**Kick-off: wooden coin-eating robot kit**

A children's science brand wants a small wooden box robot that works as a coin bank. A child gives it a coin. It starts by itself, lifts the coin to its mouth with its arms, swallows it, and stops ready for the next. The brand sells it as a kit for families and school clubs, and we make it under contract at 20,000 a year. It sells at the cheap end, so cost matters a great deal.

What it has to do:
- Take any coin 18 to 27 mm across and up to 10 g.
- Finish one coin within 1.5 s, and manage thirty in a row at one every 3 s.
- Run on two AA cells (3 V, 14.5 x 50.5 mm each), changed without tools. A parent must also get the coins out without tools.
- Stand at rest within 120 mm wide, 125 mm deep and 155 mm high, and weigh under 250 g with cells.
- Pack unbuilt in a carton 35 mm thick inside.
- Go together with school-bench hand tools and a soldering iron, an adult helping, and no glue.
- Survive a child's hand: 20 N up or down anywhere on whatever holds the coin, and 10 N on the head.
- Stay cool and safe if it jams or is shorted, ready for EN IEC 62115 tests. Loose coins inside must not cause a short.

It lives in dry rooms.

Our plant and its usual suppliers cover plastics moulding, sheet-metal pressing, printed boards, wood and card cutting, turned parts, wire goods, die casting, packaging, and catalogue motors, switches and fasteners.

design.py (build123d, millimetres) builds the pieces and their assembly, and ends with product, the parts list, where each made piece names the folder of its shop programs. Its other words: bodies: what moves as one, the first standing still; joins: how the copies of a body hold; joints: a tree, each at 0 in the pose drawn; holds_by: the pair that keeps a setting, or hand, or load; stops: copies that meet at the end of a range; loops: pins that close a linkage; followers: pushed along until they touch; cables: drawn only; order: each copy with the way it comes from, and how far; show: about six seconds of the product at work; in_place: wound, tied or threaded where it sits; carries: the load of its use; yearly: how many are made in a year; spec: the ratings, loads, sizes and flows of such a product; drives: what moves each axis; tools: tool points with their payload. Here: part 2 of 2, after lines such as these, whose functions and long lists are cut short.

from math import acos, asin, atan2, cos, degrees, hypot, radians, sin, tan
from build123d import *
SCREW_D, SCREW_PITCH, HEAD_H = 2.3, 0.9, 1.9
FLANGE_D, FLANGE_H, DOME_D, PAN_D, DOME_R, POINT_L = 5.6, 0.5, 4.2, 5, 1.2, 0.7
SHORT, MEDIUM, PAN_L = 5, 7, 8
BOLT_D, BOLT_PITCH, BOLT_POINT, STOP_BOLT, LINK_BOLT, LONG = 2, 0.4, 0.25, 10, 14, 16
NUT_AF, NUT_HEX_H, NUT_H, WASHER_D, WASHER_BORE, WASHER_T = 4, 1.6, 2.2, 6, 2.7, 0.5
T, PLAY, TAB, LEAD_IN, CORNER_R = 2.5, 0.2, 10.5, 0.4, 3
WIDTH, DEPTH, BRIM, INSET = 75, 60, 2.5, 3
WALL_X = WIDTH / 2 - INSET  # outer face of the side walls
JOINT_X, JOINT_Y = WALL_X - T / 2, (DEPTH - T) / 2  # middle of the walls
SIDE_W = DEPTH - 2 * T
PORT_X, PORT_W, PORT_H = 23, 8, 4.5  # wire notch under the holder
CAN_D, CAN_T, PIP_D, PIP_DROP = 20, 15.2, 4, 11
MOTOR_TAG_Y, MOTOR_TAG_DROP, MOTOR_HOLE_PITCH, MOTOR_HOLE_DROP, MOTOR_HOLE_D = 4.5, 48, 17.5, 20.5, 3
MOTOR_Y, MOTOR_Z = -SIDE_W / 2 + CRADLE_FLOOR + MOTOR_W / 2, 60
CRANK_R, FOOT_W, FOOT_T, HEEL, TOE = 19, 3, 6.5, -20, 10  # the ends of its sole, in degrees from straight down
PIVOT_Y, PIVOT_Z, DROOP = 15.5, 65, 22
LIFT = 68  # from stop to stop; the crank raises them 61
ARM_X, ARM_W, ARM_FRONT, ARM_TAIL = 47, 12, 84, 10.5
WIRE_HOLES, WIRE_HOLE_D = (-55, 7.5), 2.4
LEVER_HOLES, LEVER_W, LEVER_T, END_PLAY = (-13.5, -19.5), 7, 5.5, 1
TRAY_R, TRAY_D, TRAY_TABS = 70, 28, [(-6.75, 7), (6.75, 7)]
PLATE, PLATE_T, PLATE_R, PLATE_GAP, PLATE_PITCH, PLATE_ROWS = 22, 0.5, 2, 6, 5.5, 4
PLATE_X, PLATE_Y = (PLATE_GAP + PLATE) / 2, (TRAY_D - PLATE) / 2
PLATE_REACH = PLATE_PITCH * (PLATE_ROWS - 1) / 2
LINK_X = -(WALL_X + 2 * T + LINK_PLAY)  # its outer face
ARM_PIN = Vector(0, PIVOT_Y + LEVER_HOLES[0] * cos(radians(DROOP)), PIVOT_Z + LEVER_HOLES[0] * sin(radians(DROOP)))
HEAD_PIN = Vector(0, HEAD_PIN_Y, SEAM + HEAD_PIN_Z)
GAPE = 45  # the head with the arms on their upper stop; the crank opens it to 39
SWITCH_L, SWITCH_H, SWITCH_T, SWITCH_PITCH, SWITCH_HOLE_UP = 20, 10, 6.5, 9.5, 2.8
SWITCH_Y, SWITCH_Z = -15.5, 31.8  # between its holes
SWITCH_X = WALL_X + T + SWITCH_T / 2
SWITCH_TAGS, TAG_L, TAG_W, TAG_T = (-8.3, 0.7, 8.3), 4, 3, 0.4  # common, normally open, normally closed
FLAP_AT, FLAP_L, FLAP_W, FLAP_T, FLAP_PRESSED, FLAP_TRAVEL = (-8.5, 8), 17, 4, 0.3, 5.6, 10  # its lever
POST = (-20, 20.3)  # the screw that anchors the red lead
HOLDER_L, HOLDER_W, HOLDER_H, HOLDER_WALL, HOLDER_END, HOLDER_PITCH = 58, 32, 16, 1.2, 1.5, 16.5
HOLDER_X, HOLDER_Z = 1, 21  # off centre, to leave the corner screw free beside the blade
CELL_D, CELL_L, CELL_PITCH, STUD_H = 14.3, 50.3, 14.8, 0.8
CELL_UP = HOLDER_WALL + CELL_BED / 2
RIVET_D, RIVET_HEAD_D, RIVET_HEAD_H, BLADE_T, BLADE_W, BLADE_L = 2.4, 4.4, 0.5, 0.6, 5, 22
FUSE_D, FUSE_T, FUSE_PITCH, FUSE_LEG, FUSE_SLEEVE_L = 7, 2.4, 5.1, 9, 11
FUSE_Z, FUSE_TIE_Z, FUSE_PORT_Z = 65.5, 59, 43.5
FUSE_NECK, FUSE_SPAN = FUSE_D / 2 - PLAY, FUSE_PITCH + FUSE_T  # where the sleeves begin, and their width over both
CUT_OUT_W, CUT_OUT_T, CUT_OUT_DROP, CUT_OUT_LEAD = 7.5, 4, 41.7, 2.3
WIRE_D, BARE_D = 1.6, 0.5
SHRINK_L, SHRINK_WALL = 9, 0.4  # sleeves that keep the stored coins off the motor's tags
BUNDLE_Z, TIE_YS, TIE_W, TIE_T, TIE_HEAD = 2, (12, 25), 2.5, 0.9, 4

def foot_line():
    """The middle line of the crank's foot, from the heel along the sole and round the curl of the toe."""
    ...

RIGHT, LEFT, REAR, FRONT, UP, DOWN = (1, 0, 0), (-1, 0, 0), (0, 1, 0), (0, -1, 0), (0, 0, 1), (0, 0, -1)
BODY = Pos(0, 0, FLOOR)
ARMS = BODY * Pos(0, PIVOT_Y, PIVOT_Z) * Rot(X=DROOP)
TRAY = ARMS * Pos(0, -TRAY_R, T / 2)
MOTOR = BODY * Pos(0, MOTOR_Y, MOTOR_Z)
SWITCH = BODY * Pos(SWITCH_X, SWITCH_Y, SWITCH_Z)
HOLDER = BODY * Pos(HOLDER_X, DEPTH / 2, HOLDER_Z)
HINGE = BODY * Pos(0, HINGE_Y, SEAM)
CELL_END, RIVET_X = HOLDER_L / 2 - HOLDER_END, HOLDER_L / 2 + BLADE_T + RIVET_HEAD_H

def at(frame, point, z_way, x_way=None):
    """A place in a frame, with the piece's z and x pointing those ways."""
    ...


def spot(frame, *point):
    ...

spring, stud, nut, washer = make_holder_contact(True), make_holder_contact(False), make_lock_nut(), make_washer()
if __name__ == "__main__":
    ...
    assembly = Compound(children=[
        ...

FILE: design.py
        *[at(BODY, (WALL_X - T - WASHER_T, SWITCH_Y + s * SWITCH_PITCH / 2, SWITCH_Z), LEFT) * nut for s in (1, -1)],  # Lock nut
    ])


def named(piece, *numbers):
    return [f"{piece}-{n}" for n in numbers]


def made(piece, material, finish):
    return {"folder": piece.lower().replace(" ", "_"), "material": material, "finish": finish}


def tapping(kind, length, grams):
    return {"bought": f"cross-recess tapping screw {kind} 2.3 x {length}", "material": "cold-heading steel C10C", "finish": "nickel", "grams": grams,
            "threads": [{"male": True, "d": SCREW_D, "pitch": -SCREW_PITCH, "from": [0, 0, 0], "to": [0, 0, -length]}]}


def bolt(length, grams):
    return {"bought": f"cross-recess flange-head screw PWM M2 x {length}", "material": "cold-heading steel C10C", "finish": "nickel", "grams": grams,
            "threads": [{"male": True, "d": BOLT_D, "pitch": BOLT_PITCH, "from": [0, 0, 0], "to": [0, 0, -length]}]}


def unit(name, material, finish, grams=None):
    return {"bought": name, "material": material, "finish": finish, **({"grams": grams} if grams else {})}


def lead(finish, *runs, d=WIRE_D):
    """A wire through runs of (body, frame, points); it passes each point parallel to the line between its neighbours."""
    stations = [(body, spot(frame, *p)) for body, frame, points in runs for p in points]
    line = [Vector(p) for _, p in stations]
    ways = [(line[min(k + 1, len(line) - 1)] - line[max(k - 1, 0)]).normalized() for k in range(len(line))]
    return {"d": d, "finish": finish, "through": [[body, p, list(way)] for (body, p), way in zip(stations, ways)]}


def arm_run(side):
    """A tray lead goes out through the arm's rear hole, along its outer face and in again at the front hole."""
    front, rear = WIRE_HOLES
    inside, outside, along = side * (ARM_X - 1), side * (ARM_X + T + 0.5), side * (ARM_X + T + 3)
    return [(side * (ARM_X - 5), rear + 2, -3), (inside, rear, 0), (outside, rear, 0), (along, rear - 7, -1), (side * (ARM_X + T + 1.5), -16, -3.9),
            (side * (ARM_X + T + 1.5), -35, -2), (along, front + 7, -1.5), (outside, front, 0), (inside, front, 0)]


def bundle(lane):
    """The motor's three leads lie side by side through the ties and the notch in the back."""
    return [(PORT_X + lane * WIRE_D, y, BUNDLE_Z) for y in (TIE_YS[0] - 4, *TIE_YS, DEPTH / 2 + 1)]


def sleeve_run(tag, lane):
    """A lead from a motor tag out of its sleeve."""
    return [(tag[0] + along, tag[1], tag[2] + lane * WIRE_D / 2) for along in (0, SHRINK_L - TAG_L - 1, SHRINK_L - TAG_L + 1)]


def cut_out_run(side):
    """A lead straight out of the cut-out's rear end."""
    return [((CAN_T + CUT_OUT_T) / 2, MOTOR_Y + CAN_D / 2 + along, MOTOR_Z - CUT_OUT_DROP + side * CUT_OUT_LEAD) for along in (0, 2.5)]


def fuse_run(side):
    """A red lead from a leg of the fuse out of its sleeve and through the port in the back."""
    x, y = PORT_X + side * FUSE_PITCH / 2, (SIDE_W - FUSE_T) / 2
    return [(x, y, FUSE_Z - FUSE_LEG), (x, y, FUSE_Z - FUSE_NECK - FUSE_SLEEVE_L + 1), (x, y - 0.3, FUSE_PORT_Z + 3), (x, JOINT_Y, FUSE_PORT_Z - 0.5), (x + 1.5, DEPTH / 2 + 3, FUSE_PORT_Z - 1)]


def lacing(side):
    """The bare end goes in and out of the plate's two outer holes, clear of any coin, and is soldered there; it is drawn on top only"""
    row = PLATE_Y + PLATE_PITCH / 2
    return [(side * (PLATE_X + PLATE / 2), row, PLATE_T + BARE_D),
            *[(side * (PLATE_X + PLATE_REACH - k * PLATE_PITCH / 2), row, PLATE_T + BARE_D * (1.2 if k % 2 else 0.5)) for k in range(3)]]


def tray_run(side):
    return [(side * (ARM_X - 5), TRAY_D / 2, 1), (side * (ARM_X - 13), TRAY_D / 2 - 5.5, 1.4), lacing(side)[0]]


def lifted(turn):
    """How far the crank's foot has raised the arms at that turn: the most that any point of it asks of the lever."""
    gap, reach, foot, angles = (FOOT_W + LEVER_W) / 2, -LEVER_HOLES[1], foot_line(), []
    for point in [(foot @ (k / 100)).rotate(Axis.Z, -turn) for k in range(101)]:
        ahead, up = PIVOT_Y - MOTOR_Y + point.X, MOTOR_Z - PIVOT_Z + point.Y
        away = hypot(ahead, up)
        if away < hypot(reach, gap):  # under its flank
            angles.append(atan2(up, ahead) + asin(gap / away))
        elif away < reach + gap:  # under its round end
            angles.append(atan2(up, ahead) + acos((away**2 + reach**2 - gap**2) / (2 * away * reach)))
    return round(DROOP + degrees(max(angles)) + 0.1, 1)


def put(copies, way=None, travel=20):
    return {"put": copies, "from": way, "travel": travel} if way else {"put": copies}


# Terminals
COMMON, OPEN, CLOSED = [(SWITCH_X, SWITCH_Y + y, SWITCH_Z - SWITCH_HOLE_UP - TAG_L) for y in SWITCH_TAGS]
TAG_A, TAG_B = [(CAN_T / 2 + TAG_L, MOTOR_Y + s * MOTOR_TAG_Y, MOTOR_Z - MOTOR_TAG_DROP) for s in (1, -1)]
PLUS, MINUS = [(HOLDER_X + RIVET_X, DEPTH / 2 + CELL_UP, HOLDER_Z + s * CELL_PITCH / 2) for s in (1, -1)]
OFF_TRAY, UNDER_TRAY = [(0, -s * sin(radians(DROOP)), s * cos(radians(DROOP))) for s in (1, -1)]

# One coin, as the crank's angle and the arms' lift: the toe raises the lever, the sole holds it, and it falls off the heel
CYCLE = [(0, 0), (25, 0), *[(turn, lifted(turn)) for turn in range(30, 135, 6)], (160, lifted(160)), (190, 48), (235, 0), (360, 0)]

RATED, PEAK = 20, 30  # N mm at the crank
GREEN, RED = "#3fdc82 plastic", "#d22b3e plastic"
GEAR_MOTOR = "TT gear motor 3 V 0.5 W, gearbox 1:48, 90 rpm"
MICROSWITCH = "KW11 lever microswitch, changeover, 3 A, with return spring"
BATTERY_HOLDER = "battery holder 2 x AA, 3 V, with knife switch and sunk terminals"
BUTT_HINGE = "brass butt hinge 18 x 18"
PLYWOOD = ("End plate", "Body front", "Body back", "Right wall", "Left wall", "Head front", "Head back", "Head side", "Arm", "Tray", "Coin stop", "Link", "Link spacer", "Switch pad")

product = {
    "name": "Wooden coin-eating robot",
    "yearly": 20000,
    "pieces": {
        **{piece: made(piece, "plywood", "maple") for piece in PLYWOOD},
        "Contact plate": made("Contact plate", "steel DC01", "tin"),
        "Pivot rod": made("Pivot rod", "bolt steel 23MnB4", "zinc steel"),
        **{piece: made(piece, "acetal (POM)", "white plastic") for piece in ("Crank", "Coupling", "Arm lever", "Link lever", "Link bush")},
        "Motor cradle": made("Motor cradle", "ABS", "yellow plastic"),
        "Gear motor": unit(GEAR_MOTOR, "ABS", "yellow plastic", 12),
        "Motor can": unit(GEAR_MOTOR, "steel DC01", "zinc steel", 17),
        "Motor shaft": unit(GEAR_MOTOR, "acetal (POM)", "white plastic", 1.5),
        "Motor tag": unit(GEAR_MOTOR, "brass C260", "brass"),
        "Microswitch": unit(MICROSWITCH, "PBT-GF30", "black plastic", 1.8),
        "Switch lever": unit(MICROSWITCH, "stainless spring steel 301", "stainless steel", 0.2),
        "Switch tag": unit(MICROSWITCH, "brass C260", "brass"),
        "Body leaf": unit(BUTT_HINGE, "brass C260", "brass", 1),
        "Head leaf": unit(BUTT_HINGE, "brass C260", "brass", 0.8),
        "Battery holder": unit(BATTERY_HOLDER, "PP", "black plastic", 6),
        "Holder spring": unit(BATTERY_HOLDER, "spring steel", "nickel", 0.4),
        "Holder stud": unit(BATTERY_HOLDER, "brass C260", "nickel", 0.3),
        "Switch blade": unit(BATTERY_HOLDER, "brass C260", "nickel", 0.6),
        "Cell": {"bought": "CELL AA", "grams": 23},
        "Fuse": unit("resettable PTC fuse 16 V, 0.3 A hold, 0.6 A trip, 0.5 ohm, radial leads", "copper", "#d9a521 plastic", 0.3),  # an epoxy-coated disc on tinned copper legs, whose coat runs on into the sleeves
        "Tag sleeve": unit("heat-shrink tube 4.8 x 9", "HDPE", "black plastic"),  # polyolefin
        "Fuse sleeve": unit("heat-shrink tube 2.4 x 11", "HDPE", "black plastic"),  # polyolefin
        **{piece: unit("cable tie 2.5 x 100, trimmed", "PA6", "white plastic") for piece in ("Cable tie", "Fuse tie")},
        "Can tie": unit("cable tie 2.5 x 150, trimmed", "PA6", "white plastic"),
        "Thermal switch": unit("bimetal thermal cut-out 20 x 7.5 x 4, normally closed, sleeved, with leads", "PBT-GF30", "white plastic", 1.5),  # a stall test on used cells sets its temperature
        "Screw": tapping("PWA", MEDIUM, 0.35),
        "Short screw": tapping("PWB", SHORT, 0.3),
        "Long screw": bolt(LONG, 0.5),
        "Pan screw": tapping("PA", PAN_L, 0.35),
        "Stop bolt": bolt(STOP_BOLT, 0.4),
        "Link bolt": bolt(LINK_BOLT, 0.45),
        "Washer": {"bought": "ISO7089 M2.5"},
        "Lock nut": {"bought": "ISO10511 M2"},
    },
    "bodies": {
        "body": ["End plate-1"],
        "crank": ["Motor shaft-1", "Coupling-1", "Crank-1", "Pan screw-9"],  # the coupling slides on the motor's flats with some 6 degrees of backlash
        "arms": ["Arm-1", "Arm-2", "Tray-1", "Coin stop-1", "Pivot rod-1", "Arm lever-1", "Link lever-1", *named("Screw", 21, 22), *named("Short screw", 1, 2, 3, 4), *named("Pan screw", 5, 6, 7, 8),
                 *[copy for piece in ("Contact plate", "Stop bolt", "Washer", "Lock nut") for copy in named(piece, 1, 2)]],
        "head": ["End plate-2", "Head front-1", "Head back-1", *named("Head side", 1, 2), *named("Head leaf", 1, 2),
                 "Link spacer-1", "Link bush-1", "Link bolt-1", "Washer-3", "Lock nut-3", *named("Screw", *range(13, 21)), *named("Short screw", 9, 10, 11, 12)],
        "link": ["Link-1"],
        "switch lever": ["Switch lever-1"],
        "blade": ["Switch blade-1"],
    },
    "joins": [
        ["Gear motor-1", "Motor cradle-1", "snap"],
        ["Arm lever-1", "Pivot rod-1", "press"], ["Link lever-1", "Pivot rod-1", "press"],  # pushed home by hand; the squares carry the torque
        ["Tag sleeve-1", "Motor tag-1", "crimp"], ["Tag sleeve-2", "Motor tag-2", "crimp"],  # shrunk on by heat
        ["Fuse sleeve-1", "Fuse-1", "crimp"], ["Fuse sleeve-2", "Fuse-1", "crimp"],  # shrunk on by heat
        *[["Fuse tie-1", copy, "tie"] for copy in ("Body back-1", *named("Fuse sleeve", 1, 2))],
        *[["Can tie-1", copy, "tie"] for copy in ("Motor can-1", "Thermal switch-1")],
        ["Cell-1", "Battery holder-1", "snap"], ["Cell-2", "Battery holder-1", "snap"],
    ],
    "joints": [
        {"name": "crank", "type": "hinge", "on": "body", "moves": "crank", "at": spot(MOTOR, 0, 0, 0), "axis": RIGHT},
        {"name": "arms", "type": "hinge", "on": "body", "moves": "arms", "at": spot(ARMS, 0, 0, 0), "axis": LEFT, "range": [0, LIFT]},
        {"name": "head", "type": "hinge", "on": "body", "moves": "head", "at": spot(HINGE, 0, 0, 0), "axis": LEFT, "range": [0, GAPE]},
        {"name": "link", "type": "hinge", "on": "arms", "moves": "link", "at": spot(BODY, *(ARM_PIN + (LINK_X + T / 2, 0, 0))), "axis": RIGHT},
        {"name": "switch lever", "type": "hinge", "on": "body", "moves": "switch lever", "at": spot(SWITCH, 0, *FLAP_AT), "axis": RIGHT, "range": [0, FLAP_TRAVEL]},
        {"name": "main switch", "type": "hinge", "on": "body", "moves": "blade", "at": spot(HOLDER, -(HOLDER_L + BLADE_T) / 2, CELL_UP, -CELL_PITCH / 2), "axis": LEFT,
         "range": [0, 90], "holds_by": ["Switch blade-1", "Holder stud-2"]},
    ],
    "loops": [{"between": ["link", "head"], "at": spot(BODY, *(HEAD_PIN + (LINK_X + T / 2, 0, 0))), "axis": RIGHT}],
    "followers": [
        {"joint": "arms", "between": ["Arm lever-1", "Crank-1"], "toward": -1},
        {"joint": "switch lever", "between": ["Switch lever-1", "Crank-1"], "toward": 1},
    ],
    "stops": [
        {"joint": "arms", "at": 0, "between": ["Tray-1", "Right wall-1"]},
        {"joint": "arms", "at": 0, "between": ["Tray-1", "Left wall-1"]},
        {"joint": "arms", "at": LIFT, "between": ["Link lever-1", "Left wall-1"]},
        {"joint": "head", "at": 0, "between": ["Head side-1", "Right wall-1"]},
        {"joint": "main switch", "at": 0, "between": ["Switch blade-1", "Holder spring-1"]},
        {"joint": "main switch", "at": 90, "between": ["Switch blade-1", "Battery holder-1"]},
    ],
    # On 3 V the motor runs at 90 rpm and stalls at 39 N mm; peak and speed are what the cells and the fuse leave of that.
    "drives": [{"joint": "crank", "by": ["Gear motor-1", "Motor shaft-1"], "rated": RATED / 1000, "peak": PEAK / 1000, "speed": 510}],
    "tools": [{"on": "Tray-1", "at": spot(TRAY, 0, 0, PLATE_T), "payload_kg": 0.01}],
    # Supply: one rail, 3 V from two AA cells (0.3 ohm) through the knife switch and a resettable fuse (0.5 ohm) to the motor (3.3 ohm).
    # The motor takes 0.15 A running and up to 0.5 A for the half second of a lift. Stalled it takes 0.73 A, and the fuse trips from 0.6 A; a stall below that is left to the thermal cut-out on its can.
    # The microswitch is its only driver and position sensor: pressed, it feeds the motor through the coin; released, directly.
    # The leads are soldered to tags, rivets, plates and fuse; their joints aren't drawn
    "cables": [
        # fuse to holder plus
        lead(RED, ("body", BODY, [*fuse_run(-1), (26, 38, 42), (32.5, 39.5, 39), (35.5, 39, 33), (34, 38.5, 28.9), PLUS])),
        # fuse to the switch's common tag
        lead(RED, ("body", BODY, [*fuse_run(1), (31, 36.6, 44), (35.8, 35.4, 45), (38.6, 30.5, 43), (40.5, 22, 36.8), (42.5, 10, 30.5), (43, -2, 26), (43, -15, 24.3), COMMON])),
        # normally open tag to the right plate
        lead(GREEN, ("body", BODY, [OPEN, (37, -10, 23.5), (36.2, -2, 23.8), (36.5, 7, 25), (38, 14, 27.2), (40.8, 25, 30.5), (39, 33, 35), (34.5, 33.5, 45), (37, 34.5, 57)]),
             ("arms", ARMS, arm_run(1)), ("arms", TRAY, tray_run(1))),
        # motor tag A to the left plate
        lead(GREEN, ("body", BODY, [*sleeve_run(TAG_A, -1), (20.5, -6.5, 8.5), (21.4, 1, 3.2), *bundle(-1), (20.5, 35, 2), (14, 40, 2), (-22, 41, 2), (-35, 42, 6), (-39, 40, 17), (-39, 36, 32), (-37, 35, 45), (-38.5, 34, 57)]),
             ("arms", ARMS, arm_run(-1)), ("arms", TRAY, tray_run(-1))),
        # motor tag A to the normally closed tag
        lead(GREEN, ("body", BODY, [*sleeve_run(TAG_A, 1), (22, -7, 11), (23, 0, 4.5), *bundle(0), (27, 40, 2), (34, 43, 7), (34.5, 44, 17), (35, 40, 24), (38.6, 31.5, 29), (38.6, 21, 33), (37.6, 13, 31.8), (36.5, 6, 29.2), (37.5, -1, 26.2), CLOSED])),
        # motor tag B to the thermal cut-out
        lead("black plastic", ("body", BODY, [*sleeve_run(TAG_B, 0), (21, -16.5, 14), (21.5, -10, 18), (19, -3, 20.4), (14, 0.8, 20.6), *cut_out_run(1)[::-1]])),
        # thermal cut-out to holder minus
        lead("black plastic", ("body", BODY, [*cut_out_run(-1), (14, 0.8, 15), (21, 0, 12.5), (24.6, 0.5, 8), (24.6, 3, 4), *bundle(1), (30, 36, 2), (35, 38.5, 5), (36, 39.5, 10), (34.2, 38.5, 13.2), MINUS])),
        # bare ends: laced through the two outer holes of the plates' second row, and the red lead's, which is wound on the post but drawn beside it
        *[lead("tinned copper", ("arms", TRAY, lacing(side)), d=BARE_D) for side in (1, -1)],
        lead("tinned copper", ("body", BODY, [COMMON, (38, -23.5, 23), (WALL_X + FLANGE_H + BARE_D, POST[0] - DOME_D / 2, POST[1] + 1)]), d=BARE_D),
    ],
    "order": [
        put(["Body front-1"]),
        put(["Right wall-1"], REAR), put(named("Screw", 1, 2), FRONT),
        put(["Switch pad-1"], RIGHT), put(["Microswitch-1", "Switch lever-1", *named("Switch tag", 1, 2, 3)], RIGHT),
        put(named("Long screw", 1, 2), RIGHT), put(named("Washer", 4, 5), LEFT), put(named("Lock nut", 4, 5), LEFT),
        put(["Short screw-15"], RIGHT),
        {"group": "drive", "steps": [
            put(["Motor cradle-1"]),
            put(["Gear motor-1", "Motor can-1", "Motor shaft-1", *named("Motor tag", 1, 2)], REAR, 35),
            put(named("Tag sleeve", 1, 2), RIGHT),
            put(["Thermal switch-1"], RIGHT), {"put": ["Can tie-1"], "in_place": "tied"},
            put(["Coupling-1"], RIGHT)]},
        put(["@drive"], LEFT, 40), put(named("Pan screw", 1, 2, 3, 4), FRONT),
        put(["Crank-1"], RIGHT, 30), put(["Pan screw-9"], REAR),  # the switch is now slid up until the sole clicks it, and 0.5 further
        put(["Left wall-1"], REAR), put(named("Screw", 3, 4), FRONT),
        {"group": "back", "steps": [
            put(["Body back-1"]),
            put(["Battery holder-1", "Switch blade-1", *named("Holder spring", 1, 2), *named("Holder stud", 1, 2)], REAR), put(named("Short screw", 13, 14), REAR),
            {"group": "fuse", "steps": [put(["Fuse-1"]), put(named("Fuse sleeve", 1, 2), DOWN)]},
            put(["@fuse"], FRONT), {"put": ["Fuse tie-1"], "in_place": "tied"}]},
        put(["@back"], REAR), put(named("Screw", 5, 6, 7, 8), REAR),
        {"put": named("Cable tie", 1, 2), "in_place": "tied"},
        {"group": "head", "steps": [
            put(["Head front-1"]),
            put(named("Head side", 1, 2), REAR), put(named("Screw", 13, 14), FRONT),
            put(["Head back-1"], REAR), put(named("Screw", 15, 16), REAR),
            put([*named("Body leaf", 1, 2), *named("Head leaf", 1, 2)], REAR), put(named("Short screw", 9, 10, 11, 12), REAR),
            put(["Link spacer-1"], LEFT), put(["Link-1"], LEFT), put(["Link bush-1"], LEFT), put(["Link bolt-1"], LEFT),
            put(["Washer-3"], RIGHT), put(["Lock nut-3"], RIGHT),
            put(["End plate-2"], UP), put(named("Screw", 17, 18, 19, 20), UP)]},
        put(["@head"], UP, 50), put(named("Short screw", 5, 6, 7, 8), REAR),
        put(["End plate-1"], DOWN), put(named("Screw", 9, 10, 11, 12), DOWN),
        {"group": "left arm", "steps": [
            put(["Link lever-1"]), put(["Pivot rod-1"], RIGHT),
            put(["Arm-2"], LEFT), put(named("Pan screw", 7, 8), LEFT)]},
        put(["@left arm"], LEFT, 100),
        {"group": "tray", "steps": [
            put(["Tray-1"]),
            put(named("Contact plate", 1, 2), OFF_TRAY), put(named("Short screw", 1, 2, 3, 4), OFF_TRAY),
            put(named("Washer", 1, 2), OFF_TRAY), put(["Coin stop-1"], OFF_TRAY), put(named("Stop bolt", 1, 2), OFF_TRAY), put(named("Lock nut", 1, 2), UNDER_TRAY)]},
        {"put": ["@tray"], "path": [[T + 1, 0, 0], [20 * v for v in OFF_TRAY], [0, -40, 0]]}, put(["Screw-22"], LEFT),
        {"group": "right arm", "steps": [put(["Arm lever-1"]), put(["Arm-1"], RIGHT), put(named("Pan screw", 5, 6), RIGHT)]},
        put(["@right arm"], RIGHT), put(["Screw-21"], RIGHT),
        put(named("Cell", 1, 2), REAR),
    ],
    "show": [{"move": {"crank": 360 * coin + turn, "arms": lift}, "seconds": (turn - before) / 120, "steady": True}
             for coin in (0, 1) for (before, _), (turn, lift) in zip(CYCLE, CYCLE[1:])],
    "carries": [{"on": named("Contact plate", 1, 2), "newtons": 0.1}],
    "spec": {"grams": 190, "volts": 3, "watts": 0.5,
             "work": [{"drive": "crank", "by": "motor", "out": "arms", "travel": 60, "newtons": 19, "rated": RATED}],  # N mm at the arms: 7 for a 10 g coin, 8 for themselves, 4 for the head; 17 at the crank, with friction
             "loads": [{"joint": "arms", "newtons": 20}, {"joint": "head", "newtons": 10}, {"joint": "crank", "newton_metres": 0.078}]},  # a child's hand against the stops, and the most that the gearbox passes on
}
